Hi, we've agreed to build a small run of climbing robots for an architecture research group that makes structures from bamboo. They want a five-axis inchworm robot with a claw at each end. It hangs under a bundle of rods, walks along it claw over claw, crosses to a neighbouring bundle, carries rods and pulls bundles into shape with its own weight. We'd make 2 a year. It works indoors, in dry bamboo dust.

Bundles are 22 to 60 mm across and run from level to steep. Either claw must be able to be the base. I want at least 600 mm between grips when it's stretched out, at least 300° of turn at each claw, a payload of 0.3 kg (three rods) and under 2.7 kg for the robot, since people hang it overhead by hand. It should be able to reach out level with the payload for a few seconds. A full step, from letting go to gripping again, should take under 10 s. One claw has to hold the whole robot with its power off. Both ends should use the same spare parts.

Power is a tether from their 12 V, 20 A bench supply; plan on 60 W while climbing. The stop button is at the supply, and pressing it must neither drop the robot nor shut down its computer. Their code runs on a Raspberry Pi 3 B, which rides on board. The code needs a picture from each claw, how that claw lies, and whether it touches bamboo. As for making it, we have the usual small robotics workshop: lathe, mill, laser cutter, printers for common unfilled plastics, sheet bending and an electronics bench. Outside firms do gears, castings, moulding, springs, coatings and circuit boards.

---

## What hangs from one claw

The hard moment is a step: one claw holds, and everything else hangs from it. I budget 0.42 kg for each claw, 0.21 kg for each wrist, and 0.56 and 0.53 kg for the two upper links. With 0.3 kg in the far claw and the body stretched level:

- Base elbow: (0.53 × 0.08 + 0.56 × 0.25 + 0.21 × 0.38 + 0.42 × 0.45 + 0.30 × 0.50) × 9.81 = 5.9 N m.
- Shoulder: (0.56 × 0.085 + 0.21 × 0.215 + 0.42 × 0.285 + 0.30 × 0.34) × 9.81 = 3.1 N m.

Hanging plumb, these fall to almost nothing. On a steep bundle the body also levers the claw over. I allow 60 N on one finger for that, an estimate still to be tested; poses that twist the claw on the bundle press harder. Stretched level from an upright bundle, the claw bears about 5.9 + 2.02 × 9.81 × 0.17 = 9.3 N m; what that puts on each finger has to be worked out before the fingers are redrawn.

## Two legs that pass each other

The chain is claw, wrist roll, elbow, shoulder, elbow, wrist roll, claw. Each elbow is 166 mm from the shoulder, each wrist bearing 82 mm further on, and the grip point 90 mm beyond. That makes 2 × (166 + 82 + 90) = 676 mm between grips.

| Layout | Result |
|---|---|
| Both legs in one plane | Folded by 135°, links 52 and 73 mm wide collide within about 75 mm of the shoulder, nearly half their length |
| Legs in parallel planes, 124 mm apart | The links pass freely, but the offset twists the base wrist |

I take the second. The price, stretched level, is about (0.93 × 0.124 + 0.56 × 0.11 + 0.53 × 0.014) × 9.81 = 1.8 N m at the base wrist.

## Gearing the axes

Bus servos bring driver, encoder and gearbox in one case. An MX-64 stalls at 6 N m, and an XL430 at 1.5 N m. I count a fifth of stall as lasting torque. Driven directly, the elbow would have no margin. A second MX-64 beside the first would add 135 g.

| Axis | Stage | Range | Needed, level | Lasting / stall | Speed |
|---|---|---|---|---|---|
| Wrist, XL430 | spur, 2:1 | ±170° | 1.8 N m | 0.6 / 3 N m | 183°/s |
| Elbow, MX-64 | planetary, 3:1 | ±90° | 5.9 N m | 3.6 / 18 N m | 126°/s |
| Shoulder, MX-64 | spur, 2:1 | ±135° | 3.1 N m | 2.4 / 12 N m | 189°/s |

Each stage loses perhaps a tenth of this torque. A 3:1 spur pair at the elbow, module 2 with 10 and 30 teeth, would put the joint 40 mm beside the servo's shaft. The planetary stage keeps them on one axis, so the yoke straddles the servo: one cheek on the carrier, the other on the servo's idler.

**Elbow.** The sun has 16 teeth, the three planets 8 and the ring 32, all module 1. At stall each planet takes 6 / (3 × 0.008) = 250 N on 7 mm of face, well over 100 MPa at the tooth root. Printed plastic won't bear that, so sun and planets are steel, and ring and carrier aluminium. Three hollow dowels on a 24 mm circle pass 18 N m to the yoke, 500 N each. In the 6 mm ABS cheek that is 500 / (4.5 × 6) = 19 MPa.

**Shoulder.** A steel pinion of 10 teeth drives an aluminium wheel of 20, at 31.5 mm between centres. The wheel's hub runs through the drive lug, which is held between two 30 × 47 mm needle thrust bearings. The pinion's outer end runs in a bush in the same lug, and so spares the servo's own bearing more than half of the tooth force.

**Wrist.** At 1.5 N m the tooth force is 150 N, about 31 MPa in printed teeth of module 2 and 8 mm of shared face. A 25° pressure angle thickens their roots. Needle thrust bearings of 25 × 42 mm on both sides of the yoke's floor take the tilting load.

## A claw that stays shut without power

The finger's load acts 63 mm from the jaw's pivot: 60 × 0.063 = 3.8 N m.

| Holding by | Result |
|---|---|
| XL430 at 2:1 | 0.6 / (2 × 0.063) = 5 N a jaw lasting, and no motor torque after a stop |
| A 30:1 worm | Holds unpowered, but 75° of travel takes 6 s of a 10 s step |
| Spur drive with ratchet and pawls | Holds unpowered; 75° takes 0.4 s |

The ratchet wins. Its teeth have a 4° pitch and are 1.2 mm deep, coarse enough to print. Two pawls half a tooth apart catch every 2°, about 2 mm at the finger. Springs seat them, and a micro servo only lifts them out. To let go, the claw servo first squeezes to unload the teeth.

The jaws' pivots are 42 mm apart, and toothed sectors couple the jaws. They travel from 10° in, for a 22 mm bundle, to 65° out. Four taped fingers, two from each jaw, pass between one another on thin bundles. Between the jaws sit a camera and a sliding block over a contact switch; an orientation sensor stands beside the pawls.

## What gets printed, and what doesn't

At two robots a year no mould pays back, and most pieces have pockets and lead ways that printing gives freely.

| Pieces | Material and process | What it asks of the shape |
|---|---|---|
| Links, lugs, yokes, housings, jaws, lock brackets, cover, camera holders, contact blocks | ABS, filament printed | Bending along the layers; bearing seats bored afterwards; the safety line's eye and its foot solid |
| Servo hubs, pawl lifters | ABS, printed solid | Hubs stay firm on warm horns |
| Fingers, pawls, sectors, claw and wrist gears, carrier discs | PETG, printed solid | Teeth upright or profile flat on the bed |
| Sun, planets, shoulder pinion | 42CrMo4, turned and hobbed | Open run-out for the hob |
| Shoulder wheel | 7075, turned, hobbed, hard anodised | Hub and tip circle in one chucking |
| Ring gear | 7075, milled, hard anodised | A drilled hole at each tooth root |
| Planet carrier | 7075, milled | Posts and holes from one side |
| Ring sleeve | Acetal, turned | Bearing and pilot in one chucking |
| Pawl springs | Spring steel, coiled | 0.2 mm wire |
| Power rail, claw boards | FR4 circuit boards | Screws on bosses |

Servos, bearings, bushes, computer, cameras, sensors and fasteners are bought. The cap screws on horns, wheel hubs, carriers and jaw pivots have a nylon patch, because liquid thread lock cracks these plastics.

## Leads through turning joints

The shoulder wheel has a 12 mm way through its middle. The wrist has an 8 mm way with a 12 × 4.6 mm slot for servo plugs. At each elbow a wrapped loom crosses outside the inner cheek.

The power rail feeds five fused branches: one for each MX-64 at 5 A, and one for each wrist and claw pair at 3 A. All stalled, the servos draw 3 × 4.1 + 4 × 1.4 = 17.9 A. A thin third core in the tether, taken ahead of the stop button, feeds the computer and the claw boards, with up to 1.4 A.

In each claw a lead from the claw servo's free socket shows the claw board whether the drives have power. Below 9 V a small controller on the board tells the pawl servo to lower the pawls, whatever the code says.

## Built from the claws inwards

1. Build each claw with its lock, switch, drive and jaws, then bolt it through the yoke's floor to the wrist wheel and fit the wrist servo.
2. Fit the electronics and elbow servo in the computer link, and both servos in the drive link.
3. Stack the planetary stages, then the shoulder. Shims take out the end play at the shoulder and wrists.
4. Lay the looms and close the cover, with the computer hanging under it.
5. Slide the yokes over the elbows, drive the dowels and screw both cheeks. Then lead the looms on into the claws and plug them in.

For service, four side screws free the cover. An end comes off at its elbow, once its leads are unplugged and its screws and dowels are out.

## Against the brief

| Target | Verdict |
|---|---|
| Bundles 22 to 60 mm | Within the jaws' travel; 22 mm uses all of it and leaves none to squeeze with, so the finger faces must reach in further above the contact block, by at least the lock's 2 mm, and that grip is to be tested, as is 60 mm |
| 600 mm between grips | Met, 676 mm |
| 300° at each claw | Met, 340° at the joint; how long the leads bear that twist is to be tested |
| Under 2.7 kg | Met as drawn, about 2.3 kg; the stronger wrists, fingers, jaws and lock and the end stops must together add less than 0.4 kg |
| 0.3 kg, level for a few seconds | To be tested: all three kinds of axis exceed their lasting torque but stay under stall |
| Steep bundles | Missed in some poses: with the roll axis level and the elbow bent square, the wrist needs about 5.9 N m and stalls at 3. It needs a 6:1 stage with metal teeth, for 6 × 1.5 × 0.9 = 8.1 N m; that slows it to 61°/s, and room and weight have to be worked out. Its lasting torque is only 6 × 0.3 × 0.9 = 1.6 N m, so how long it holds 5.9 is to be tested. That twist also presses the inner fingers, 29 mm apart, with up to 5.9 / 0.029 = 203 N each instead of 60, so fingers, jaws and lock must be made to bear it |
| Step under 10 s | To be tested; planned at 0.2 s for the pawls, 1 s for the jaws and 4.3 s for the arm |
| One claw holds unpowered | To be tested on bamboo |
| Stop | Met for the computer; the code, still running, could lift the pawls, so each claw board lowers them while the drives are off. That and the claws' hold are to be tested |
| 12 V, 20 A | Met, but only just: 17.9 + 1.4 = 19.3 A with all seven bus servos stalled |
| 60 W climbing | To be tested |
| Pi on board; picture, attitude and touch from each claw | Met by a camera, sensor and switch in each |
| Either claw as base, same spares | Met; the right claw's sensor needs its address jumper bridged |
| Crossing, carrying rods, pulling bundles into shape | Crossing and pulling are to be tested; the robot's weight gives 2.3 × 9.81 = 23 N of pull. A claw that holds rods can't walk, so they travel only within one reach; the group must say whether that is enough, or the body needs a rack for them |

Some weak spots stay open. The five axes have no brakes, stops or seals: after a stop the body sags, software must limit the travel, and wear in bamboo dust is to be tested. The group must say whether it can work with the sag, or the axes need brakes; each axis needs an end stop, and the open gears need covers if dust wears them. The joints have no encoders of their own, so the robot must be switched on with all axes straight; after a stop the computer keeps the last angles, and each is confirmed before the drives take hold. The lock can settle up to 2° back, which leaves a stiff bundle slightly loose, so the new lock needs a finer catch or the fingers a springy pad. The printed wrist teeth have little margin at stall, until metal ones replace them.

A claw that slips, or a body that sags, could strike someone below. The computer link therefore has an eye beside the shoulder, for a safety line from an inertia reel overhead. For the catch I allow ten times the loaded robot's weight, 10 × 2.6 × 9.81 = 255 N; on the eye's 2 × 6 × 10 mm of ABS that is 2.1 MPa, along the printed layers. On a steep bundle the pitch axes can stand upright, and the line then pulls across the eye, 19.5 mm from the link's wall: 255 × 19.5 / (24 × 10² / 6) = 12 MPa at its foot. That is under half of what solid ABS bears, so the eye and its foot are printed solid. The sum leaves out the foot's sharp corner and the insert holes behind it, so the foot needs a fillet, not drawn yet, and a new sum. The other leg passes 34 mm from the eye, which leaves room for the line's hook. Since a reel doesn't check a slow sag, people must keep clear of the legs' reach while the robot climbs or sags; the reel's catch, the far leg's swing and the line's way past the bundle and the holding claw at each step have to be tested, and the line may need rehanging at crossings.

Two things are still to be done:

1. Round the eye's foot and redo its sum, then test the eye and the lowering of the pawls. No robot is released before that.
2. Redraw the wrist stage, fingers, jaws and lock and add the end stops, changes that the model below doesn't show yet, then redo weight and step time. Release waits for these too, since the brief asks for steep and 22 mm bundles.

design.py (build123d, millimetres) builds the pieces and their assembly, and ends with product, the parts list, where each made piece names the folder of its shop programs. Its other words: bodies: what moves as one, the first standing still; joins: how the copies of a body hold; joints: a tree, each at 0 in the pose drawn; stops: copies that meet at the end of a range; couples: gears, screws, belts and cables; followers: pushed along until they touch; springs: their two ends; cables: drawn only; order: each copy with the way it comes from, and how far; show: about six seconds of the product at work; stands: false if it is held, hung or bolted down; mounted: what a wall, door or bench holds; yearly: how many are made in a year; spec: the ratings, loads, sizes and flows of such a product; drives: what moves each axis; tools: tool points with their payload. Part 1 of 4:

FILE: design.py
"""Five-axis bamboo-climbing robot: claw, wrist, elbow, shoulder, elbow, wrist, claw."""
from collections import defaultdict
from math import acos, atan2, copysign, cos, degrees, hypot, pi, radians, sin, sqrt, tan

from build123d import *


# ---- Skeleton and pose
UPPER = 166  # shoulder axis to elbow axis
LEG = 62  # shoulder's middle plane to each roll axis, along the pitch axes
FORE, GRIP_POINT = 82, 90  # elbow axis to the wrist bearing on the yoke's floor, and on from there
COMPUTER_LINK_SLOPE, SHOULDER_BEND = 150, 93
ELBOW_BEND = {"left": -32.3, "right": -19}
WRIST_ROLL = {"left": -36, "right": 33}
JAW_ANGLE = 14  # outward from upright, clamped on the bundle
WRIST_RANGE, ELBOW_RANGE, SHOULDER_RANGE = 170, 90, 135
JAW_SHUT, JAW_OPEN = -10, 65  # shut on a bundle of 22 mm

# ---- Fits and fasteners
PUSH, RUN = 0.2, 0.3  # play of printed pieces that are pushed together, or run
CLOSE = 0.1  # play of machined faces that run, and of drive dogs
GAP = 0.5  # between pieces that pass each other
REAMED_PRESS = 0.03
LEAD_IN, EDGE_BREAK = 0.5, 0.3
CLEARANCE = {2: 2.4, 2.5: 2.9, 2.6: 2.9, 3: 3.4, 4: 4.5}
CAP_HEAD = {2: 3.8, 2.5: 4.5, 3: 5.5, 4: 7}  # ISO 4762
KEY = {2: 1.5, 2.5: 2, 3: 2.5, 4: 3}
COUNTERBORE = {2: 4.3, 2.5: 5, 2.6: 5.3, 3: 6, 4: 7.5}
SUNK_HEAD = 5.6  # ISO 10642 M2.5
SLOTTED_HEAD = 4.7  # DIN 963 M2.5
PILOT = {2.2: 1.7, 2.6: 2.1, 2.9: 2.3}  # for thread-forming screws
INSERT_ROOM = 1  # below a heat-set insert
NUT_FLATS, NUT_CORNERS, NUT_HEIGHT = 5, 5.8, 2  # ISO 4032 M2.5
PLUG_WAY = (12, 4.6)  # passes a servo's three-pin plug

# ---- Dynamixel MX-64: origin on the output axis in the front face, nose along +x
MX_NOSE, MX_TAIL, MX_HALF, MX_DEPTH = 13, 48.1, 20.1, 41
MX_STEP, MX_CROWN_HALF, MX_CROWN, MX_BACK_CROWN = 3.5, 14, 42, 26.5
MX_ROWS, MX_SIDE, MX_END_ROW, MX_END_SIDE = (4, -18, -40), 17.3, -45.3, 11
MX_FLANGE, MX_HOLE_DEPTH = 2, 6  # a nut lies in a slot behind each flange hole
MX_HORN_D, MX_HORN_TOP, MX_HORN_THICK, MX_HORN_CIRCLE, MX_PILOT_D = 28, 3, 4.5, 11, 10
MX_SOCKET = (-31, 15, -20.5)
IDLER_OUT, IDLER_THICK, IDLER_BORE = 2, 5, 10
HORN_PILOT, SHAFT_D, SHAFT_DEPTH, CENTRE_THREAD = 1.5, 7, 7, 8

# ---- Dynamixel XL430, placed likewise
XL_NOSE, XL_TAIL, XL_HALF, XL_DEPTH = 11.25, 35.25, 14.25, 34
XL_SIDE_HOLES = [(x, z) for x in (-4, -28) for z in (-11, -23)]
XL_BACK_HOLES = [(x, y) for x in (8, -32) for y in (-11, 11)]
XL_HOLE_DEPTH, XL_SCREW_GRIP = 4, 4.5  # plain holes, for thread-forming screws 2.6 x 8
XL_HORN_D, XL_HORN_TOP, XL_HORN_THICK, XL_HORN_CIRCLE, XL_PILOT_D = 20.5, 2, 4, 8, 8
XL_SOCKET = (-31, 0, -27)

# ---- Micro servo of the pawl
MICRO_NOSE, MICRO_TAIL, MICRO_HALF, MICRO_DEPTH = 5, 15, 4.25, 17.5
MICRO_TAB_Z, MICRO_TAB_THICK, MICRO_HOLES = -4, 1, (7.3, -17.3)
MICRO_ARM, MICRO_ARM_WIDTH, MICRO_HUB_D, MICRO_ARM_Z = 7.5, 3.5, 5.5, (1.3, 3.3)

# ---- Upper links: x from the shoulder toward the elbow, z along the axes, outward
LINK_IN = 32
LINK_OUT = LINK_IN + MX_DEPTH
ROOM_Z = (LINK_IN + MX_STEP, LINK_OUT - MX_STEP)
ROOM_HALF = MX_HALF + RUN
PRONG_HALF, PRONG_END = 21, 173
LOOM_HOLE_X, LOOM_HOLE_D = 107.5, 16
LINK_START = 19
BOX_HALF, BOX_INNER, BOX_END, BOX_ROOM_END, BOX_BLEND = 36.5, 30, 118, 112, 15.5
BOX_HEEL, BOX_HEEL_TOP, BOX_RAIL_INNER, BOX_RAIL_END = 2, 50, 27.5, 47
BOX_WINDOW_X, BOX_WINDOW_HALF = (48, 66), 20
POWER_NOTCH_X, POWER_NOTCH_DEPTH = (85, 104), 12
VENT_SLOT = (77, 6, 3)  # place, length, depth
EYE_AT, EYE_R, EYE_D, EYE_THICK = (26, -47), 12, 12, 10  # for the safety line, on the side that hangs uppermost
RIM_HOLES = [(x, y) for x in (39.5, 70) for y in (-33.3, 33.3)]
COVER_THICK, COVER_BOSS, COVER_BOSS_D, COVER_SCREW_Z = 2, 4, 7.5, 68
COVER_LUGS = {30.5: BOX_INNER + 4, 108: BOX_INNER}  # place and outer face; beside the computer the lugs lie in the walls
COVER_LUG, COVER_LUG_THICK, COVER_LUG_FOOT = 7, 4.5, 64
DRIVE_HALF, DRIVE_END, DRIVE_BLEND, DRIVE_ARCH = 26, 114, 4, 98
DRIVE_PAD_TOP, DRIVE_SLANT_X = 45, (38, 45)
CHANNEL_HALF, CHANNEL_Z = 24.2, (47, 58)  # leads pass beside the shoulder servo
PLUG_WINDOW_X, PLUG_WINDOW_Z = (52, 76), (46, 59)  # opens on the shoulder servo's socket

# ---- Shoulder
LUG_R, LUG_CUP_R, LUG_END, LUG_GUSSET = 29.5, 24.5, 72, 25
THRUST_THICK, SHOULDER_THRUST, WRIST_THRUST = 4, (30, 47), (25, 42)  # AXK 3047 and AXK 2542 between AS washers
SHIM, SHOULDER_SHIM, WRIST_SHIM = 0.3, (30, 42), (25, 35)  # DIN 988; picked from 0.1 to 0.5, so that the bolts leave no end play
LUG_FACE = THRUST_THICK / 2
COMPUTER_WEB, DRIVE_WEB, LUG_FLOOR, DRIVE_WEB_END = 10, 6, 3, 45
COMPUTER_LUG_SCREWS = [(x, y) for x in (8, 19, 30, 41) for y in (-32, 32)]
DRIVE_LUG_SCREWS = [(x, y) for x in (50, 57.5) for y in (-25, 25)]
DRIVE_LINK_SCREWS = [(x, y) for x in (24, 34) for y in (-25, 25)]
LUG_GRIP = 6  # under the heads of the lugs' screws
SHOULDER_CENTRES = 31.5
SHOULDER_MODULE, SHOULDER_TEETH, SHOULDER_SHIFT, SHOULDER_TIP = 2, (10, 20), (0.5, 0.37), 0.88  # shifted out to the centres, for thick roots
SHOULDER_WHEEL_THICK, SHOULDER_BOLT_CIRCLE, SHOULDER_BOLTS, SHOULDER_WAY_D = 8, 10.5, 6, 12
PINION_HUB_D, PINION_HUB, PINION_SEAT, PINION_GRIP = 30, 8, 3.6, 20  # the heights are from the horn's face
JOURNAL_BUSH, JOURNAL_D, JOURNAL_BLEND = (10, 12), 9.98, 1  # the pinion's outer end runs in the drive lug
KEY_DEPTH, SHOULDER_KEY_R = 2, (SHOULDER_THRUST[0] - RUN) / 2

# ---- Elbow: heights above the servo's front face
SUN_TEETH, PLANET_TEETH, RING_TEETH, PLANET_MODULE, PLANET_SHIFT = 16, 8, 32, 1, 0.45
PLANETS = 3
PLANET_CIRCLE = PLANET_MODULE * (SUN_TEETH + PLANET_TEETH) / 2
SUN_TIP, PLANET_TIP = 1, 0.8  # in modules
SUN_HUB_D, SUN_HUB, SUN_SEAT, SUN_POCKET = 29, 4, 1.7, 2.7
CARRIER_Z, CARRIER_PLATE, CARRIER_BORE_R, SKIRT, SKIRT_BORE = 7.5, 3, 8.9, 2.5, 29.8
PLANET_WIDTH, PLANET_FLOAT = 7, 0.25
PLANET_Z = CARRIER_Z + CARRIER_PLATE + PLANET_FLOAT
DISC_Z, DISC_D, DISC_THICK = PLANET_Z + PLANET_WIDTH + PLANET_FLOAT, 37, 3
POST_R, POST_HALF = 15.1, 4
PIN_D, PIN_LENGTH, BUSH_D = 3, 12, 4.5
DOWEL_D, DOWEL_BORE, DOWEL_LENGTH, DOWEL_SINK = 4.5, 3.5, 12, 3  # ISO 13337 spring pins round the yoke's screws
RING_R, RING_BORE, RING_CHAMFER = 21, 38, 1
RING_FOOT, RING_FOOT_HALF, RING_FOOT_CORNER, RING_SCREW_SEAT = 8, 21.5, 3, 4
RING_TIP_R, RING_ROOT_R, RING_ROOT_D, RING_PLAY = 15.6, 16.85, 1.35, 0.1  # each tooth space ends in a drilled hole
SLEEVE_BORE, SLEEVE_FLOOR, SLEEVE_SLOT = 32, 2, 3

# ---- Yoke: origin on the elbow axis, x along it, z toward the claw
YOKE_HALF, CHEEK, YOKE_END_R, YOKE_ROOT_HALF, YOKE_FLOOR, YOKE_CORNER = 38, 6, 20, 26, 6, 10
YOKE_CHAMFER = 0.6
CHEEK_RAMP, IDLER_LEDGE = (4, 1.2), (3, 1.2)  # length or width, and height
YOKE_INNER, YOKE_TOP = YOKE_HALF - CHEEK, FORE + YOKE_FLOOR
YOKE_WALL, YOKE_WALL_START, YOKE_WINDOW, YOKE_GUSSET = 3, 33, (17, 11), 18
TAB_Y, TAB_Z, TAB_BLEND = 36, (28.5, 63), 4
LOOM_SLOT_Z, LOOM_SLOT = 39, (19, 12.5)
TIE_HOLES = [(-12.5, 26), (12.5, 26)]
WRIST_MODULE, WRIST_TEETH, WRIST_SHIFT, WRIST_TIP, STOUT_ANGLE = 2, (10, 20), 0.15, 0.9, 25  # the pressure angle gives printed teeth a thick root
WRIST_CENTRES = WRIST_MODULE * sum(WRIST_TEETH) / 2
WRIST_SERVO_X, WRIST_SERVO_Z = YOKE_INNER - XL_HALF, 63.7
WRIST_SERVO_Y = sqrt(WRIST_CENTRES**2 - WRIST_SERVO_X**2)
WRIST_WHEEL_THICK, WRIST_PINION_FLANGE, WRIST_PINION_BASE, WRIST_PINION_TOP = 8.5, 23, 3, 11.5
WRIST_BOLTS = [(x, y) for x in (-6, 6) for y in (-6, 6)]
WRIST_KEY, WRIST_WAY_D, WRIST_BOLT_SINK = 19, 8, 3

# ---- Claw: origin on the roll axis in the housing's underside, x along the bamboo
CLAW_HALF_X, CLAW_HALF_Y, CLAW_FLOOR, CLAW_END_WALL = 46.5, 38, 6, 6.5
CLAW_INNER = CLAW_HALF_X - CLAW_END_WALL
PIVOT_Y, PIVOT_Z, PIVOT_ROUND = 21, 49, 13
CLAW_TOP = PIVOT_Z + PIVOT_ROUND
CLAW_SHOULDER, CLAW_SILL, CLAW_SILL_BLEND, NOTCH_Z = 30, 17, 12, 9
FRONT_NOTCH_X, BACK_NOTCH_X = (-8, 3), (-10.5, 0.5)
HUB_BOSS_HALF, HUB_BOSS_TOP, HUB_RIB_HALF, HUB_RIB_TOP = 9.5, 10, 13, 8
PIVOT_BEARING = (4, 13, 5)  # 624
PIVOT_SEAT_D, PIVOT_SPACER_D = PIVOT_BEARING[1] - REAMED_PRESS, 6.5
JAW_MODULE, JAW_DRIVE_TEETH = 2, (16, 32)
COUPLING_MODULE, COUPLING_TEETH, COUPLING_TIP = 3, 14, 0.9
JAW_CENTRES = JAW_MODULE * sum(JAW_DRIVE_TEETH) / 2
CLAW_SERVO_X, CLAW_SERVO_Z = CLAW_INNER - XL_DEPTH, 25  # an XL430
CLAW_SERVO_Y = sqrt(JAW_CENTRES**2 - (PIVOT_Z - CLAW_SERVO_Z) ** 2) - PIVOT_Y
CLAW_PINION_GRIP = 4.5

# ---- Jaw: origin on its pivot, y toward the bamboo, z along the fingers
JAW_HALF, BEAM_Z, JAW_LUG_X, JAW_ARCH_R = 6.5, (14.5, 24.5), (33, CLAW_INNER - GAP), 14
JAW_SEAT_Y, JAW_SCREW_GRIP = -1.5, 2.4
JAW_RIB_Y, JAW_RIB_Z = 10.5, 6.5  # a rib on the inner face stiffens the beam against twist, and ends short of the contact block
SECTOR_X = (-33, -23, -9.5, -1)  # coupling gear, ratchet, drive gear
IDLE_SECTOR_X = (23.5, 33)
SECTOR_SCREW_X, SECTOR_SCREW_Z = (-21, -9), (-2, 10)
SECTOR_START, COUPLING_START, SECTOR_CORE_R = -45, -10, 15  # degrees from straight down
DRIVE_SECTOR_TEETH, COUPLING_SECTOR_TEETH = 11, 5
RATCHET_R, RATCHET_DEPTH, RATCHET_LAND, RATCHET_PITCH, RATCHET_FIRST, RATCHET_TEETH = 33.5, 1.2, 0.5, 4, -35.2, 13
FINGER_X, FINGER_WIDTH = (-14.5, 34.5), 18
FOOT_LENGTH, FOOT_Y, FOOT_THICK, FOOT_SCREWS = 24, (-7, 5.5), 7, [(-8, 1.5), (8, 1.5)]
FOOT_GRIP, TENON, TENON_DEPTH = 6.5, 8, 3
FINGER_BACK, FINGER_FACE = ((46, 43), 52), ((49, 45), 46.5)  # centre and radius of each arc
FINGER_TIP_Y, GROOVE_X, GROOVE_WIDTH, GROOVE_DEPTH = 58, 4, 4.5, 3
GROOVE_END = 44  # under the tape, before the finger grows thin
TAPE, TAPE_START, TAPE_END_Y = 0.3, 41, 54
LAPS, LAP_FIRST, LAP_PITCH, LAP_WIDTH, LAP_LEAN = 9, 88, 10.5, 3, 14  # where one turn of tape lies on the last

# ---- Lock, sensors and camera in the claw
# Two pawls, half a tooth apart, catch the jaws every 2 degrees: 2.1 mm at the bamboo.
PAWL_Y, PAWL_Z, PAWL_X, PAWL_THICK, PAWL_HUB_R, PAWL_NOSE = -3, 13.5, (-22.9, -17.9), 4.8, 4, 3
PAWL_FIRST, PAWL_TEETH, PAWL_GAP = -9, 4, 0.15
PAWL_TAIL, PAWL_KNOB_R = 9, 1.75
PAWL_RIDE, PAWL_SWING, PAWL_SERVO_TURN = (0.4, 3.7), 6.5, 13  # the first pawl has dropped in, the second rides on the teeth; the servo's turn lifts both clear
LIFTER_REST = 5  # degrees back from the pawls' tails, so that the springs alone seat the teeth
PAWL_PIN, CLEVIS_X, CLEVIS_R, CLEVIS_GUSSET = (4, 20), ((-30, -23.1), (-12.9, -9.7)), 4.5, 11
MICRO_AT, MICRO_POST = (-21.3, 13.5, 15), (9, 5.5)
LIFTER_START, LIFTER_WALL, LIFTER_Z = 3.2, 1.2, (0.3, 5.8)
SPRING_WIRE, SPRING_D, SPRING_COILS, SPRING_FREE, SPRING_FITTED, SPRING_ARM, SPRING_Z = 0.2, 2.5, 8, 8, 6, 9, 7
BRACKET_X, BRACKET_HALF, BRACKET_THICK, BRACKET_SCREWS = (-39.5, CLEVIS_X[1][1]), PIVOT_Y + PIVOT_ROUND - PUSH, 4, [(-28, -27), (-28, -12)]
PAWL_ROOM_Y, PAWL_ROOM_Z, SPRING_SEAT_TOP = (-27, 2), 7.2, 7.8
IMU_AT, IMU_SIZE, IMU_HOLES, IMU_WALL = (-35, -20.3, 21), (26.7, 20.3), [(x, y) for x in (-10.8, 10.8) for y in (-7.6, 7.6)], 2.5
BOARD = 1.6
CLAW_BOARD_AT, CLAW_BOARD_SIZE, CLAW_BOARD_CORNER, CLAW_BOARD_HOLES = (21, -24, 8), (36, 17), 2, [(-15, 0), (15, 0)]
CLAW_PLUGS = {"loom": (-5, 4.4), "sensor": (6.2, 4.4), "pawl": (-6.9, -4.4), "switch": (1, -4.4), "drives": (12, -4.4)}
CAMERA_AT, CAMERA_SIZE, CAMERA_HOLES, LENS_D, LENS_HEIGHT = (17, 0, 48), 26, [(-10.5, -10.5), (10.5, 10.5)], 14, 14
HOLDER_X, HOLDER_HALF = (4, 32), 13.5
SWITCH_SIZE, SWITCH_SINK, SWITCH_LEADS = (5.3, 13.3, 6.5), 3, (9, 3)
SWITCH_BUTTON, CONTACT_TRAVEL = 2.1, 1.5  # the switch trips at 0.8 and bottoms at 2.1

# ---- Contact block between the jaws, as it stands when free
CONTACT_X, CONTACT_TOP_X, CONTACT_HALF, CONTACT_Z = (-48.7, -34.5), -39.5, 10.5, (57, 82)
CONTACT_SEAT_R, CONTACT_SEAT = 30, 1
CONTACT_FOOT, CONTACT_PIN_AT, CONTACT_PIN = 44.5, (-37.2, 49), (2, 20)
GUIDE_Y, GUIDE_Z = (1.3, 4), (44, 53)  # two ribs on the end wall, with the switch's leads between them

# ---- Electronics in the computer link
PI_SIZE, PI_X, PI_Y, PI_THICK = (85, 56), 104, 1, 1.5  # Raspberry Pi 3 B, holes 58 x 49; off the middle, for its sound jack
PI_HOLES = [(x, y) for x in (3.5, 61.5) for y in (-24.5, 24.5)]
PI_USB_Y, PI_USB_END, PI_USB_Z = (1, 19), 87.5, 5.5
HEADER_X, HEADER_Y, HEADER_BASE, HEADER_PINS, HEADER_PLUG = (7, 58), (22, 27), 2.5, 6, 14
RAIL_SIZE, RAIL_CORNER, RAIL_X, RAIL_BOSS, RAIL_NOTCH = (52, 58), 2, 85.5, 3.5, (13, 19)  # the notch leaves the loom's hole free
RAIL_PLUGS = {"supply": (-19.7, -12.8), "left elbow": (7.2, 13.2), "shoulder": (7.2, 0), "right elbow": (7.2, -13.2), "left hand": (19.5, 12.9), "right hand": (19.5, -12.6),
              "adapter": (-11, 2), "computer": (-8.9, 16.3), "pawls": (-2.6, 6.3)}
RAIL_INLET_PITCH = 5.08  # screw terminal of three poles
RAIL_HOLES = [(x, y) for x in (-22.5, 22.5) for y in (-25.5, 25.5)]
ADAPTER_SIZE, ADAPTER_AT, ADAPTER_SOCKET_X = (48, 18, 14.6), (34, 16), 17  # U2D2
TIE_X, TIE_WIDTH, TIE_THICK, TIE_HEAD = (25, 42), 2.5, 1, 4.5
TERMINAL_AT, TERMINAL_PITCH, TERMINAL_SIZE = (5, -21, 50), 10, (7, 18, 15)
LOGIC_AT, LOGIC_PLUG_D, LOGIC_SHANK, LOGIC_COLLAR = (BOX_HEEL, -27, 44.5), 2, (5, 10), (6.5, 2)  # socket for the tether's thin core, under the terminal strip

# ---- Bamboo
ROD_D, ROD_RING, ROD_WALL, OUTER_RODS, BUNDLE_LENGTH = 18, 20.9, 2, 7, 300

UP, DOWN = (0, 0, 1), (0, 0, -1)
RIGHT, LEFT = (1, 0, 0), (-1, 0, 0)
BACK, FRONT = (0, 1, 0), (0, -1, 0)
ON_BASE = (Align.CENTER, Align.CENTER, Align.MIN)
CUT = Mode.SUBTRACT


# ---- Features that many pieces share
def both(half):
    return (-half, half)


def polar(radius, angle):
    return (radius * cos(radians(angle)), radius * sin(radians(angle)))


def ring_of(radius, count, start=0):
    return [polar(radius, start + 360 * k / count) for k in range(count)]


def at_height(spots, z):
    return [(x, y, z) for x, y in spots]


def block(xs, ys, zs, mode=Mode.ADD):
    with Locations(tuple(sum(span) / 2 for span in (xs, ys, zs))):
        Box(*(abs(span[1] - span[0]) for span in (xs, ys, zs)), mode=mode)


def patch(us, vs, radius=0, mode=Mode.ADD):
    with Locations((sum(us) / 2, sum(vs) / 2)):
        size = (abs(us[1] - us[0]), abs(vs[1] - vs[0]))
        RectangleRounded(*size, radius, mode=mode) if radius else Rectangle(*size, mode=mode)


def bosses(spots, way, d, length, mode=Mode.ADD):
    with Locations(*[Plane(spot, z_dir=way) for spot in spots]):
        Cylinder(d / 2, length, align=ON_BASE, mode=mode)


def holes(spots, way, d, depth):
    bosses(spots, way, d, depth, CUT)


def cones(spots, way, d, to_d, mode=CUT):
    with Locations(*[Plane(spot, z_dir=way) for spot in spots]):
        Cone(d / 2, to_d / 2, abs(d - to_d) / 2, align=ON_BASE, mode=mode)


def seats(spots, way, d, depth):
    """Bores with a lead-in chamfer."""
    holes(spots, way, d, depth)
    cones(spots, way, d + 2 * LEAD_IN, d)


def screw_holes(seats_at, way, size, grip, sink=0):
    """Clearance holes from the heads' seats along the screws, with counterbores behind the seats."""
    holes(seats_at, way, CLEARANCE[size], grip)
    if sink:
        holes(seats_at, -Vector(way), COUNTERBORE[size], sink)


def sunk_holes(spots, way, grip, head=SUNK_HEAD):
    holes(spots, way, CLEARANCE[2.5], grip)
    cones(spots, way, head, CLEARANCE[2.5])


def insert_holes(spots, way, size, length, room=INSERT_ROOM):
    holes(spots, way, size + 1, length + room)


def dog_pockets(circle, size, depth=0):
    """For the heads of four cap screws in a servo's horn, which drive the piece."""
    holes(at_height(ring_of(circle, 4), 0), UP, CAP_HEAD[size] + CLOSE, depth or size + PUSH)


def half_tooth(radius, module, teeth, shift, play, pressure=20):
    """Half the angle that an involute tooth takes up at a radius; play thins the tooth."""
    pitch, pressure = module * teeth / 2, radians(pressure)
    thick, angle = module * (pi / 2 + 2 * shift * tan(pressure)) - play, acos(min(pitch * cos(pressure) / radius, 1))
    return degrees(thick / (2 * pitch) + tan(pressure) - pressure - tan(angle) + angle)


def gear(module, teeth, shift=0.0, tip=1.0, root=1.25, play=0.1, turn=0.0, pressure=20):
    """Involute outline with its first tooth at the angle turn."""
    pitch = module * teeth / 2
    base, outer, inner = pitch * cos(radians(pressure)), pitch + module * (tip + shift), pitch - module * (root - shift)

    def half(radius):
        return half_tooth(radius, module, teeth, shift, play, pressure)

    start = max(base, inner)
    radii = [start + (outer - start) * (k / 4) ** 1.5 for k in range(5)]
    sides = []
    for k in range(teeth):
        middle, step = turn + 360 * k / teeth, 360 / teeth
        for side in (-1, 1):
            sides.append(Edge.make_spline([Vector(polar(r, middle + side * half(r))) for r in radii]))
            if inner < start:
                sides.append(Edge.make_line(*(polar(r, middle + side * half(start)) for r in (inner, start))))
        sides.append(Edge.make_three_point_arc(*(polar(outer, middle + side * half(outer)) for side in (-1, 0, 1))))
        sides.append(Edge.make_three_point_arc(*(polar(inner, middle + a) for a in (half(start), step / 2, step - half(start)))))
    face = Face(Wire(sides))
    return face if face.normal_at().Z > 0 else -face


def sector(module, teeth, start, count, **form):
    """So many teeth of a jaw gear, from the gap that lies start degrees past straight down."""
    step = 360 / teeth
    with BuildSketch() as sketch:
        add(gear(module, teeth, play=0.15, turn=start - 90 + step / 2, **form))
        Polygon((0, 0), *[polar(teeth * module, start - 90 + step * k) for k in range(count + 1)], align=None, mode=Mode.INTERSECT)
    return sketch.sketch


def ramp(x, z, length, rise, half):
    """Cuts a lead-in where a face at the height z ends at x."""
    with BuildSketch(Plane.XZ) as wedge:
        Polygon((x, z), (x + length, z), (x, z + rise), align=None)
    extrude(wedge.sketch, half, both=True, mode=CUT)


# ---- Upper links
def servo_holes(axis_x, way, rows):
    return [(axis_x + way * x, y) for x in rows for y in both(MX_SIDE)]


def servo_end_holes(axis_x, way):
    return [(axis_x + way * MX_END_ROW, y) for y in both(MX_END_SIDE)]


def elbow_fork(arch_x):
    """Cuts a link's end into the four prongs that hold the elbow servo by its flanges."""
    block((UPPER - MX_TAIL - RUN, PRONG_END), both(ROOM_HALF), ROOM_Z, CUT)
    block((UPPER - MX_TAIL - RUN, PRONG_END), both(PRONG_HALF), (ROOM_Z[0] - RUN, ROOM_Z[0]), CUT)  # play, which the screws close
    for z, rise in ((ROOM_Z[0] - RUN, -LEAD_IN), (ROOM_Z[1], LEAD_IN)):
        ramp(PRONG_END, z, -1, rise, PRONG_HALF)
    with BuildSketch(Plane.XZ) as arch:
        radius = (ROOM_Z[1] - ROOM_Z[0]) / 2
        with Locations((arch_x + radius, sum(ROOM_Z) / 2)):
            Circle(radius)
        patch((arch_x + radius, PRONG_END), ROOM_Z)
    extrude(arch.sketch, BOX_HALF, both=True, mode=CUT)
    block((UPPER - MX_CROWN - PUSH, PRONG_END), both(MX_CROWN_HALF + PUSH), (ROOM_Z[1], LINK_OUT), CUT)
    block((UPPER - MX_BACK_CROWN - PUSH, PRONG_END), both(MX_CROWN_HALF + PUSH), (LINK_IN, ROOM_Z[0]), CUT)
    sunk_holes(at_height(servo_holes(UPPER, 1, MX_ROWS[2:]), LINK_OUT), DOWN, MX_STEP)
    screw_holes(at_height(servo_holes(UPPER, 1, MX_ROWS[:2]) + servo_end_holes(UPPER, 1), LINK_OUT), DOWN, 2.5, MX_STEP)
    sunk_holes(at_height(servo_holes(UPPER, 1, MX_ROWS[::2]), LINK_IN), UP, MX_STEP)
    screw_holes(at_height(servo_holes(UPPER, 1, MX_ROWS[1:2]), LINK_IN), UP, 2.5, MX_STEP)
    screw_holes(at_height(servo_end_holes(UPPER, 1), LINK_IN + 2), UP, 2.5, MX_STEP - 2, 2)
    seats([(LOOM_HOLE_X, 0, LINK_IN)], UP, LOOM_HOLE_D, MX_STEP)


def make_computer_link():
    with BuildPart() as link:
        with BuildSketch(Plane.XY.offset(LINK_IN)):
            patch((BOX_HEEL, BOX_END), both(BOX_HALF))
            patch((BOX_END, PRONG_END), both(PRONG_HALF))
            patch((BOX_END, BOX_END + BOX_BLEND), both(PRONG_HALF + BOX_BLEND))
            with Locations(*[(BOX_END + BOX_BLEND, y) for y in both(PRONG_HALF + BOX_BLEND)]):
                Circle(BOX_BLEND, mode=CUT)
        extrude(amount=MX_DEPTH)
        with BuildSketch(Plane.XZ):  # the walls drop toward the shoulder
            patch((BOX_HEEL - LINK_START, LINK_START), (BOX_HEEL_TOP, LINK_OUT + LINK_START), LINK_START - BOX_HEEL)
        extrude(amount=BOX_HALF, both=True, mode=CUT)
        block((BOX_HEEL, BOX_ROOM_END), both(BOX_INNER), (BOX_HEEL_TOP, LINK_OUT), CUT)
        block((BOX_RAIL_END, BOX_ROOM_END), both(BOX_INNER), (ROOM_Z[0], LINK_OUT), CUT)
        block((BOX_HEEL, BOX_RAIL_END), both(BOX_RAIL_INNER), (ROOM_Z[0], LINK_OUT), CUT)
        block((BOX_HEEL, LINK_START), both(BOX_RAIL_INNER), (LINK_IN, LINK_OUT), CUT)
        block((BOX_ROOM_END, BOX_END), both(ROOM_HALF), (ROOM_Z[0], LINK_OUT - 12), CUT)  # way for the elbow's leads
        elbow_fork(BOX_END)
        with BuildSketch(Plane.XY.offset(LINK_IN)):
            patch(BOX_WINDOW_X, both(BOX_WINDOW_HALF), 2)
        extrude(amount=MX_STEP, mode=CUT)
        block(POWER_NOTCH_X, (-BOX_HALF, -BOX_INNER), (LINK_OUT - POWER_NOTCH_DEPTH, LINK_OUT), CUT)
        x, length, depth = VENT_SLOT
        block((x - length / 2, x + length / 2), (BOX_HALF - depth, BOX_HALF), (LINK_OUT - depth, LINK_OUT), CUT)
        for x, face in COVER_LUGS.items():  # the cover's lugs and their screws
            block((x - COVER_LUG / 2 - PUSH, x + COVER_LUG / 2 + PUSH), both(face), (COVER_LUG_FOOT, LINK_OUT), CUT)
            screw_holes([(x, -BOX_HALF, COVER_SCREW_Z)], BACK, 2.5, 2 * BOX_HALF)
        holes(at_height(RIM_HOLES, LINK_OUT), DOWN, 2.5, 6)
        # power rail, bus adapter, terminal strip and logic socket
        rail = [(RAIL_X + x, y) for x, y in RAIL_HOLES]
        bosses(at_height(rail, ROOM_Z[0]), UP, COVER_BOSS_D, RAIL_BOSS)
        insert_holes(at_height(rail, ROOM_Z[0] + RAIL_BOSS), DOWN, 2.5, 4)
        with Locations(*[(x, ADAPTER_AT[1] + y, LINK_IN) for x in TIE_X for y in both(ADAPTER_SIZE[1] / 2 + TIE_THICK)]):
            Box(TIE_WIDTH + 1, 2 * TIE_THICK, MX_STEP, align=ON_BASE, mode=CUT)
        x, y, z = TERMINAL_AT
        block((BOX_HEEL, LINK_START), (-BOX_RAIL_INNER, y + 4), (LINK_IN, z))
        block((x + (TERMINAL_PITCH + TERMINAL_SIZE[0]) / 2 + PUSH, LINK_START), (-BOX_RAIL_INNER, y + 4), (z, z + 2))  # keeps the strip from turning
        holes([TERMINAL_AT], DOWN, PILOT[2.9], 12)
        holes([LOGIC_AT], RIGHT, LOGIC_SHANK[0] + PUSH, LINK_START - BOX_HEEL)
        with BuildSketch(Plane.XY.offset(LINK_IN)):  # eye for the safety line, flat on the printer's bed
            with Locations(EYE_AT):
                Circle(EYE_R)
            patch((EYE_AT[0] - EYE_R, EYE_AT[0] + EYE_R), (EYE_AT[1], 1 - BOX_HALF))
            with Locations(EYE_AT):
                Circle(EYE_D / 2, mode=CUT)
        extrude(amount=EYE_THICK)
        insert_holes(at_height(COMPUTER_LUG_SCREWS, LINK_IN), UP, 3, 6)
    return link.part


def make_drive_link():
    with BuildPart() as link:
        with BuildSketch(Plane.XY.offset(LINK_IN)) as plan:
            patch((LINK_START, DRIVE_END), both(DRIVE_HALF))
            patch((DRIVE_END, PRONG_END), both(PRONG_HALF))
            fillet([v for v in plan.vertices() if abs(v.X - DRIVE_END) < 0.01 and abs(v.Y) < DRIVE_HALF - 1], DRIVE_BLEND)
        extrude(amount=MX_DEPTH)
        block((LINK_START, LUG_END), both(LUG_R), (LINK_IN, DRIVE_PAD_TOP))
        with BuildSketch(Plane.XZ):  # slanted flanks beside the shoulder servo
            Polygon((LINK_START, DRIVE_PAD_TOP), (DRIVE_SLANT_X[0], DRIVE_PAD_TOP), (DRIVE_SLANT_X[1], LINK_OUT), (LINK_START, LINK_OUT), align=None)
        extrude(amount=LUG_R, both=True, mode=CUT)
        block((LINK_START, PRONG_END), both(ROOM_HALF), ROOM_Z, CUT)
        block((LINK_START, DRIVE_SLANT_X[1]), both(ROOM_HALF), (ROOM_Z[1], LINK_OUT), CUT)
        block((LINK_START, SHOULDER_CENTRES + MX_CROWN + PUSH), both(MX_CROWN_HALF + PUSH), (LINK_IN, LINK_OUT), CUT)
        block((LINK_START, SHOULDER_CENTRES + MX_TAIL + RUN), both(ROOM_HALF), (ROOM_Z[1], ROOM_Z[1] + RUN), CUT)  # play for the shoulder servo
        ramp(DRIVE_SLANT_X[1], ROOM_Z[1] + RUN, 2, 1, ROOM_HALF)
        ramp(LINK_START, ROOM_Z[0], 2, -1, ROOM_HALF)
        block((LINK_START, DRIVE_ARCH - 6), both(CHANNEL_HALF), CHANNEL_Z, CUT)
        with BuildSketch(Plane.XZ):
            patch(PLUG_WINDOW_X, PLUG_WINDOW_Z, 4)
        extrude(amount=-DRIVE_HALF, mode=CUT)
        elbow_fork(DRIVE_ARCH)
        sides, ends = servo_holes(SHOULDER_CENTRES, -1, MX_ROWS[1:]), servo_end_holes(SHOULDER_CENTRES, -1)
        sunk_holes(at_height(sides, LINK_IN), UP, MX_STEP)
        sunk_holes(at_height(sides, LINK_OUT), DOWN, MX_STEP)
        screw_holes(at_height(ends, LINK_IN + 2), UP, 2.5, MX_STEP - 2, 2)
        insert_holes(at_height(DRIVE_LUG_SCREWS, LINK_IN), UP, 3, 6)
        screw_holes(at_height(DRIVE_LINK_SCREWS, LINK_IN + LUG_GRIP), DOWN, 3, LUG_GRIP, MX_DEPTH)
    return link.part


def lug_blank(half, start, room_half):
    """A cup with two rails, whose gussets run out on the link's inner face."""
    with BuildSketch(Plane.XY.offset(LUG_FACE)) as plan:
        Circle(LUG_R)
        patch((0, LUG_END), both(LUG_R))
        patch((start, LUG_END), both(half))
    extrude(plan.sketch, LINK_IN - LUG_FACE)
    holes([(LUG_END, -half, LUG_FACE)], BACK, 2 * LUG_GUSSET, 2 * half)
    block((LUG_END - LUG_GUSSET, LUG_END), both(room_half), (LUG_FACE, LINK_IN), CUT)


def shoulder_key(play):
    with BuildSketch() as key:
        RegularPolygon(SHOULDER_KEY_R + play / 2, SHOULDER_BOLTS)
    return key.sketch


def make_computer_lug():
    with BuildPart() as lug:
        lug_blank(BOX_HALF, BOX_HEEL, BOX_RAIL_INNER)
        with BuildSketch(Plane.XY.offset(LUG_FACE + LUG_FLOOR)):
            Circle(LUG_CUP_R)
            patch((0, LUG_END), both(LUG_CUP_R))
            patch((LINK_START, LUG_END), both(BOX_RAIL_INNER))
        extrude(amount=LINK_IN, mode=CUT)
        bosses([(0, 0, LUG_FACE)], UP, SHOULDER_THRUST[0] + 6, COMPUTER_WEB)
        with BuildSketch(Plane.XY.offset(LUG_FACE + LUG_FLOOR)):  # ribs from the hub seat to the cup
            with PolarLocations(LUG_CUP_R - 4, 3, start_angle=90, angular_range=270):
                Rectangle(10, 4)
        extrude(amount=COMPUTER_WEB - LUG_FLOOR)
        extrude(Plane.XY.offset(LUG_FACE) * shoulder_key(RUN), KEY_DEPTH, mode=CUT)
        seats([(0, 0, LUG_FACE + COMPUTER_WEB)], DOWN, SHOULDER_WAY_D, COMPUTER_WEB)
        holes(at_height(ring_of(SHOULDER_BOLT_CIRCLE, SHOULDER_BOLTS), LUG_FACE), UP, 5, COMPUTER_WEB)
        screw_holes(at_height(COMPUTER_LUG_SCREWS, LINK_IN - LUG_GRIP), UP, 3, LUG_GRIP, LINK_IN)
    return lug.part


JOURNAL_SEAT_D = JOURNAL_BUSH[1] - REAMED_PRESS


def make_drive_lug():
    with BuildPart() as lug:
        lug_blank(LUG_R, 0, ROOM_HALF)
        with BuildSketch(Plane.XY.offset(LUG_FACE + DRIVE_WEB)):
            Circle(LUG_CUP_R)
            patch((0, LUG_END), both(ROOM_HALF))
        extrude(amount=LINK_IN, mode=CUT)
        block((DRIVE_WEB_END, LUG_END), both(ROOM_HALF), (LUG_FACE, LINK_IN), CUT)
        with BuildSketch(Plane.XZ):  # the cup's rim is lower than the rails
            patch((-2 * LUG_R, LINK_START), (LINK_IN - 8, 2 * LINK_IN), 8)
        extrude(amount=LUG_R, both=True, mode=CUT)
        seats([(0, 0, LUG_FACE + DRIVE_WEB)], DOWN, SHOULDER_THRUST[0], DRIVE_WEB)
        seats([(SHOULDER_CENTRES, 0, LUG_FACE + DRIVE_WEB)], DOWN, JOURNAL_SEAT_D, DRIVE_WEB)
        screw_holes(at_height(DRIVE_LUG_SCREWS, LINK_IN - LUG_GRIP), UP, 3, LUG_GRIP, LINK_IN)
        insert_holes(at_height(DRIVE_LINK_SCREWS, LINK_IN), DOWN, 3, 6)
    return lug.part


COVER_LUG_FACES = {x: face - PUSH / 2 for x, face in COVER_LUGS.items()}


def make_cover():
    with BuildPart() as cover:
        with BuildSketch():
            patch((LINK_START, BOX_ROOM_END - GAP), both(BOX_INNER))
        extrude(amount=COVER_THICK)
        foot = COVER_LUG_FOOT - LINK_OUT
        for x, face in COVER_LUG_FACES.items():
            back = face - COVER_LUG_THICK
            with BuildSketch(Plane.YZ.offset(x)) as lugs:
                Polygon((back - 2, 0), (back, -2), (back, foot), (face - LEAD_IN, foot), (face, foot + LEAD_IN), (face, 0), align=None)
                mirror(about=Plane.YZ)
            extrude(lugs.sketch, COVER_LUG / 2, both=True)
            for side in (-1, 1):
                insert_holes([(x, side * face, COVER_SCREW_Z - LINK_OUT)], (0, -side, 0), 2.5, 4)
        for side in (-1, 1):  # lips that centre it between the walls
            block((BOX_RAIL_END, POWER_NOTCH_X[0]), (side * (BOX_INNER - PUSH), side * (BOX_INNER - 2)), (-2, 0))
        posts = [(PI_X - x, PI_Y + y) for x, y in PI_HOLES]
        bosses(at_height(posts, 0), DOWN, COVER_BOSS_D, COVER_BOSS)
        insert_holes(at_height(posts, -COVER_BOSS), UP, 2.5, 4)
    return cover.part


# ---- Shoulder gears
# The shop's filaments can't bear a stalled MX-64: the pinion, suns and planets are steel, the wheel, rings and carriers aluminium
SHOULDER_HUB, SHOULDER_HUB_D = 2 * THRUST_THICK + DRIVE_WEB + SHIM, SHOULDER_THRUST[0] - CLOSE
SHOULDER_PINION_D, SHOULDER_WHEEL_D = (SHOULDER_MODULE * (teeth + 2 * (SHOULDER_TIP + shift)) for teeth, shift in zip(SHOULDER_TEETH, SHOULDER_SHIFT))
SHOULDER_PINION_LENGTH = LINK_IN - MX_HORN_TOP - PINION_SEAT - LUG_FACE - GAP
JOURNAL_LENGTH = DRIVE_WEB + THRUST_THICK + SHIM
MX_GRIP, XL_GRIP = 7, 5  # from a horn's face to the head of its centre screw


def hobbed(outside, length, teeth):
    Cylinder(outside / 2, length, align=ON_BASE)
    chamfer(edges().filter_by(GeomType.CIRCLE), EDGE_BREAK)
    extrude(teeth, length, mode=Mode.INTERSECT)


def make_shoulder_wheel():
    top = SHOULDER_WHEEL_THICK + SHOULDER_HUB
    with BuildPart() as wheel:
        hobbed(SHOULDER_WHEEL_D, SHOULDER_WHEEL_THICK, gear(SHOULDER_MODULE, SHOULDER_TEETH[1], SHOULDER_SHIFT[1], SHOULDER_TIP + 0.1))
        bosses([(0, 0, 0)], UP, SHOULDER_HUB_D, top - PUSH)
        extrude(shoulder_key(0), top + KEY_DEPTH)
        seats([(0, 0, 0)], UP, SHOULDER_WAY_D, top + KEY_DEPTH)
        cones([(0, 0, top + KEY_DEPTH)], DOWN, SHOULDER_WAY_D + 2 * LEAD_IN, SHOULDER_WAY_D)
        screw_holes(at_height(ring_of(SHOULDER_BOLT_CIRCLE, SHOULDER_BOLTS), 0), UP, 4, top + KEY_DEPTH)
    return wheel.part


def make_shoulder_pinion():
    """Its teeth go on into the hub as a spline, and its journal takes most of the tooth force off the servo."""
    width, grip = SHOULDER_PINION_LENGTH - JOURNAL_LENGTH, PINION_GRIP - PINION_SEAT
    with BuildPart() as pinion:
        hobbed(SHOULDER_PINION_D, width, gear(SHOULDER_MODULE, SHOULDER_TEETH[0], SHOULDER_SHIFT[0], SHOULDER_TIP + 0.1))
        bosses([(0, 0, 0)], UP, JOURNAL_D, SHOULDER_PINION_LENGTH)
        rims = [e for e in pinion.edges().filter_by(GeomType.CIRCLE) if abs(2 * e.radius - JOURNAL_D) < 0.01]
        chamfer([e for e in rims if e.center().Z > width + 1], EDGE_BREAK)
        fillet([e for e in rims if abs(e.center().Z - width) < 0.01], JOURNAL_BLEND)
        screw_holes([(0, 0, grip)], DOWN, 3, grip, SHOULDER_PINION_LENGTH)
    return pinion.part


def spline_hub(d, height, seat, module, teeth, shift, tip):
    """A cup on an MX-64's horn, which takes a steel gear's teeth as a spline."""
    Cylinder(d / 2, height, align=ON_BASE)
    seats([(0, 0, 0)], UP, MX_PILOT_D + PUSH, HORN_PILOT + PUSH)
    screw_holes([(0, 0, 0)], UP, 3, height)
    extrude(Plane.XY.offset(seat) * gear(module, teeth, shift, tip + 0.15 / module, root=1.25 - 0.15 / module, play=-0.1), height, mode=CUT)


def make_pinion_hub():
    with BuildPart() as hub:
        spline_hub(PINION_HUB_D, PINION_HUB, PINION_SEAT, SHOULDER_MODULE, SHOULDER_TEETH[0], SHOULDER_SHIFT[0], SHOULDER_TIP)
        dog_pockets(MX_HORN_CIRCLE, 2.5)
    return hub.part


# ---- Elbow: planetary stage
SUN_D = PLANET_MODULE * (SUN_TEETH + 2 * (SUN_TIP - PLANET_SHIFT))
PLANET_D = PLANET_MODULE * (PLANET_TEETH + 2 * (PLANET_TIP + PLANET_SHIFT))
SUN_LENGTH, SUN_GRIP = PLANET_Z + PLANET_WIDTH - MX_HORN_TOP - SUN_SEAT, MX_GRIP - SUN_SEAT
PLANET_BORE, BUSH_SEAT_D = PIN_D - 0.01, BUSH_D - REAMED_PRESS
CARRIER_D, CARRIER_TOP = SLEEVE_BORE - CLOSE, DISC_Z - CARRIER_Z
PLANET_CENTRES, CARRIER_SCREWS = ring_of(PLANET_CIRCLE, PLANETS), ring_of(PLANET_CIRCLE, PLANETS, 180)
SLEEVE_D, SLEEVE_PILOT_D, SLEEVE_TOP = RING_BORE - CLOSE, MX_HORN_D + CLOSE, CARRIER_Z + CARRIER_PLATE
RING_TOP, RING_TEETH_Z = DISC_Z + DISC_THICK - GAP, (PLANET_Z, DISC_Z - GAP)
SLEEVE_SCREWS, RING_SCREWS = servo_holes(0, 1, MX_ROWS[:1]), servo_holes(0, 1, MX_ROWS[1:2])
HEAD_POCKET = (CAP_HEAD[2.5] + PUSH, SLEEVE_FLOOR + 2.5 + PUSH)  # diameter, depth


def make_sun_hub():
    """The pockets are blind: the ring above them holds the spline together."""
    with BuildPart() as hub:
        spline_hub(SUN_HUB_D, SUN_HUB, SUN_SEAT, PLANET_MODULE, SUN_TEETH, -PLANET_SHIFT, SUN_TIP)
        with BuildSketch(Plane.XY.offset(SUN_SEAT)):  # the pockets open into the spline, and leave no skin
            with PolarLocations(SUN_D / 2 + 0.5, 4):
                Rectangle(2, 1.2)
        extrude(amount=SUN_POCKET - SUN_SEAT, mode=CUT)
        dog_pockets(MX_HORN_CIRCLE, 2.5, SUN_POCKET)
    return hub.part


def make_sun_gear():
    with BuildPart() as sun:
        hobbed(SUN_D, SUN_LENGTH, gear(PLANET_MODULE, SUN_TEETH, -PLANET_SHIFT, SUN_TIP + 0.1))
        screw_holes([(0, 0, SUN_GRIP)], DOWN, 3, SUN_GRIP, SUN_LENGTH)
    return sun.part


def make_planet_gear():
    with BuildPart() as planet:
        hobbed(PLANET_D, PLANET_WIDTH, gear(PLANET_MODULE, PLANET_TEETH, PLANET_SHIFT, PLANET_TIP + 0.1))
        holes([(0, 0, 0)], UP, PLANET_BORE, PLANET_WIDTH)
        cones([(0, 0, PLANET_WIDTH)], DOWN, PLANET_BORE + 2 * EDGE_BREAK, PLANET_BORE)
    return planet.part


def make_planet_carrier():
    """Plate and skirt are the elbow's output journal; the posts take the yoke's dowels and screws."""
    with BuildPart() as carrier:
        bosses([(0, 0, -SKIRT)], UP, CARRIER_D, SKIRT + CARRIER_PLATE)
        chamfer(carrier.edges().group_by(Axis.Z)[0], EDGE_BREAK)
        holes([(0, 0, 0)], DOWN, SKIRT_BORE, SKIRT)
        with BuildSketch(Plane.XY.offset(CARRIER_PLATE)):
            with PolarLocations(PLANET_CIRCLE, PLANETS, start_angle=180):
                Rectangle(PLANET_CIRCLE, 2 * POST_HALF)
            Circle(POST_R, mode=Mode.INTERSECT)
        extrude(amount=CARRIER_TOP - CARRIER_PLATE)
        holes([(0, 0, 0)], UP, 2 * CARRIER_BORE_R, CARRIER_TOP)
        holes(at_height(PLANET_CENTRES, 0), UP, BUSH_SEAT_D, CARRIER_PLATE)
        holes(at_height(CARRIER_SCREWS, CARRIER_TOP), DOWN, DOWEL_D, DOWEL_SINK)
        holes(at_height(CARRIER_SCREWS, 0), UP, 3, CARRIER_TOP)
    return carrier.part


def make_carrier_disc():
    with BuildPart() as disc:
        Cylinder(DISC_D / 2, DISC_THICK, align=ON_BASE)
        chamfer(disc.edges().group_by(Axis.Z)[-1], LEAD_IN)
        holes(at_height(PLANET_CENTRES, 0), UP, BUSH_SEAT_D, DISC_THICK)
        holes(at_height(CARRIER_SCREWS, 0), UP, DOWEL_D, DISC_THICK)
    return disc.part


def make_ring_sleeve():
    """The plain bearing in which the carrier turns. The horn's rim centres it, and it centres the ring gear."""
    with BuildPart() as sleeve:
        Cylinder(SLEEVE_D / 2, SLEEVE_TOP, align=ON_BASE)
        chamfer(sleeve.edges().filter_by(GeomType.CIRCLE), EDGE_BREAK)
        holes([(0, 0, 0)], UP, SLEEVE_PILOT_D, SLEEVE_FLOOR)
        seats([(0, 0, SLEEVE_TOP)], DOWN, SLEEVE_BORE, SLEEVE_TOP - SLEEVE_FLOOR)
        for z, width in ((0, SLEEVE_SLOT), (SLEEVE_FLOOR, COUNTERBORE[2.5])):
            with BuildSketch(Plane.XY.offset(z)):
                with Locations(*[(x, 2 * y) for x, y in SLEEVE_SCREWS]):
                    SlotCenterToCenter(2 * MX_SIDE, width, rotation=90)
            extrude(amount=SLEEVE_TOP, mode=CUT)
    return sleeve.part

def make_ring_gear():
    with BuildPart() as ring:
        with BuildSketch() as foot:
            Circle(RING_FOOT_HALF)
            patch((-RING_FOOT_HALF, 0), both(RING_FOOT_HALF))
            fillet([v for v in foot.vertices().group_by(Axis.X)[0] if abs(v.Y) > 1], RING_FOOT_CORNER)
        extrude(amount=RING_FOOT)
        bosses([(0, 0, 0)], UP, 2 * RING_R, RING_TOP)
        chamfer(ring.edges().group_by(Axis.Z)[-1], RING_CHAMFER)
        with BuildSketch():
            add(gear(PLANET_MODULE, RING_TEETH, PLANET_SHIFT, tip=0.55, root=PLANET_SHIFT + RING_TEETH / 2 - RING_TIP_R / PLANET_MODULE, play=-RING_PLAY))
            with PolarLocations(RING_ROOT_R, RING_TEETH):
                Circle(RING_ROOT_D / 2)
        extrude(amount=RING_TOP, mode=CUT)
        seats([(0, 0, 0)], UP, RING_BORE, RING_TEETH_Z[0])
        holes([(0, 0, RING_TEETH_Z[1])], UP, RING_BORE, RING_TOP)
        screw_holes(at_height(RING_SCREWS, RING_SCREW_SEAT), DOWN, 2.5, RING_SCREW_SEAT, RING_FOOT - RING_SCREW_SEAT)
        holes(at_height(SLEEVE_SCREWS, 0), UP, *HEAD_POCKET)  # the heads of the sleeve's screws clock it
    return ring.part


# ---- Yoke and wrist
IDLER_SCREWS = ring_of(MX_HORN_CIRCLE, 4, 45)
WRIST_SERVO_SCREWS = [(WRIST_SERVO_Y + x, WRIST_SERVO_Z + z) for x, z in XL_SIDE_HOLES]


def cheek_outline():
    lean = degrees(atan2(YOKE_TOP, YOKE_ROOT_HALF) - acos(YOKE_END_R / hypot(YOKE_ROOT_HALF, YOKE_TOP)))
    y, z = polar(YOKE_END_R, lean)
    with BuildSketch() as outline:
        with BuildLine():
            Polyline((y, z), (YOKE_ROOT_HALF, YOKE_TOP), (-YOKE_ROOT_HALF, YOKE_TOP), (-y, z))
            ThreePointArc((-y, z), (0, -YOKE_END_R), (y, z))
        make_face()
    return outline.sketch


def make_wrist_yoke():
    outline = cheek_outline()
    with BuildPart() as yoke:
        extrude(Plane.YZ * outline, YOKE_HALF, both=True)
        fillet(yoke.edges().filter_by(Axis.Y).group_by(Axis.Z)[-1], YOKE_CORNER)
        with BuildSketch(Plane.YZ):  # the room between the back wall and the gusset
            add(outline.moved(Pos(YOKE_WALL, 0)))
            add(outline.moved(Pos(-YOKE_WALL, 0)), mode=Mode.INTERSECT)
            patch(both(YOKE_ROOT_HALF), (FORE, YOKE_TOP), mode=CUT)
            patch(both(YOKE_ROOT_HALF), (-YOKE_END_R, YOKE_WALL_START))
        extrude(amount=YOKE_INNER, both=True, mode=CUT)
        with BuildSketch(Plane.XZ):  # the open side
            patch(both(YOKE_INNER), (YOKE_WALL_START, FORE))
            patch((-YOKE_INNER - YOKE_GUSSET - 1, -YOKE_INNER + YOKE_GUSSET), (YOKE_WALL_START, FORE + YOKE_GUSSET), YOKE_GUSSET, CUT)
        extrude(amount=-YOKE_ROOT_HALF, mode=CUT)
        with BuildSketch(Plane.YZ.offset(YOKE_INNER)) as tab:  # backs the wrist servo
            add(outline)
            patch((0, TAB_Y), TAB_Z)
            fillet([v for v in tab.vertices() if YOKE_END_R < v.X < YOKE_ROOT_HALF and TAB_Z[0] - 1 < v.Y < TAB_Z[1] + 1], TAB_BLEND)
            patch(both(TAB_Y), (YOKE_TOP - YOKE_CORNER, YOKE_TOP), mode=CUT)
        extrude(amount=CHEEK)
        cheeks = [face for face in yoke.faces().filter_by(Axis.X) if abs(face.center().X) > YOKE_HALF - 0.01]
        chamfer([e for face in cheeks for e in face.edges() if e.center().Z < YOKE_TOP - YOKE_CORNER - 0.01], YOKE_CHAMFER)
        holes([(0, 0, FORE)], DOWN, WRIST_THRUST[1] + 2, 32)  # lets the wheel in
        block(both(YOKE_WINDOW[0] / 2), (-YOKE_ROOT_HALF, 0), (FORE - YOKE_WINDOW[1], FORE), CUT)
        seats([(0, 0, FORE)], UP, WRIST_THRUST[0], YOKE_FLOOR)
        for side in (-1, 1):  # the tips lead the elbow in, until its idler meets the ledge
            ramp(side * YOKE_INNER, -YOKE_END_R, side * CHEEK_RAMP[1], CHEEK_RAMP[0], YOKE_END_R)
        with BuildSketch(Plane.YZ.offset(-YOKE_INNER)):
            Circle(MX_HORN_D / 2 + IDLER_LEDGE[0])
            Circle((MX_HORN_D + PUSH) / 2, mode=CUT)
            patch(both(YOKE_END_R), (MX_HORN_D / 4, YOKE_END_R), mode=Mode.INTERSECT)
        extrude(amount=IDLER_LEDGE[1])
        holes([(YOKE_HALF, y, z) for y, z in CARRIER_SCREWS], LEFT, DOWEL_D, CHEEK)
        screw_holes([(YOKE_INNER + XL_SCREW_GRIP, y, z) for y, z in WRIST_SERVO_SCREWS], LEFT, 2.6, XL_SCREW_GRIP, CHEEK)
        sunk_holes([(-YOKE_HALF, y, z) for y, z in IDLER_SCREWS], RIGHT, CHEEK, SLOTTED_HEAD)
        holes([(-YOKE_HALF, y, z) for y, z in TIE_HOLES], RIGHT, 2.5, CHEEK)
        with BuildSketch(Plane.YZ.offset(-YOKE_HALF)):
            with Locations((0, LOOM_SLOT_Z)):
                SlotOverall(*LOOM_SLOT, rotation=90)
        extrude(amount=CHEEK, mode=CUT)
    return yoke.part


WRIST_HUB = 2 * THRUST_THICK + YOKE_FLOOR + SHIM


def wrist_key(play):
    with BuildSketch() as key:
        Rectangle(WRIST_KEY + play, WRIST_KEY + play)
        Circle((WRIST_THRUST[0] - RUN - 2 * LEAD_IN + play) / 2, mode=Mode.INTERSECT)
    return key.sketch


def plug_way(z, length):
    with BuildSketch(Plane.XY.offset(z)) as way:
        SlotOverall(*PLUG_WAY)
    extrude(way.sketch, length, mode=CUT)


def make_wrist_wheel():
    with BuildPart() as wheel:
        extrude(gear(WRIST_MODULE, WRIST_TEETH[1], -WRIST_SHIFT, WRIST_TIP, root=1.15, play=0.15, pressure=STOUT_ANGLE), -WRIST_WHEEL_THICK)
        bosses([(0, 0, 0)], UP, WRIST_THRUST[0] - RUN, WRIST_HUB - PUSH)
        chamfer(wheel.edges().group_by(Axis.Z)[-1], RUN)
        extrude(wrist_key(0), WRIST_HUB + KEY_DEPTH)
        length = WRIST_WHEEL_THICK + WRIST_HUB + KEY_DEPTH
        seats([(0, 0, -WRIST_WHEEL_THICK)], UP, WRIST_WAY_D, length)
        plug_way(-WRIST_WHEEL_THICK, length)
        screw_holes(at_height(WRIST_BOLTS, WRIST_BOLT_SINK - WRIST_WHEEL_THICK), UP, 3, length, WRIST_BOLT_SINK)
    return wheel.part


def make_wrist_pinion():
    with BuildPart() as pinion:
        Cylinder(WRIST_PINION_FLANGE / 2, WRIST_PINION_BASE, align=ON_BASE)
        extrude(gear(WRIST_MODULE, WRIST_TEETH[0], WRIST_SHIFT, WRIST_TIP, root=1.15, play=0.15, pressure=STOUT_ANGLE), WRIST_PINION_TOP)
        seats([(0, 0, 0)], UP, XL_PILOT_D + PUSH, HORN_PILOT + PUSH)
        dog_pockets(XL_HORN_CIRCLE, 2)
        screw_holes([(0, 0, XL_GRIP)], DOWN, 3, XL_GRIP, WRIST_PINION_TOP)
    return pinion.part


# ---- Claw
CLAW_SERVO_BACK = [(CLAW_SERVO_Y + x, CLAW_SERVO_Z + y) for x, y in XL_BACK_HOLES]
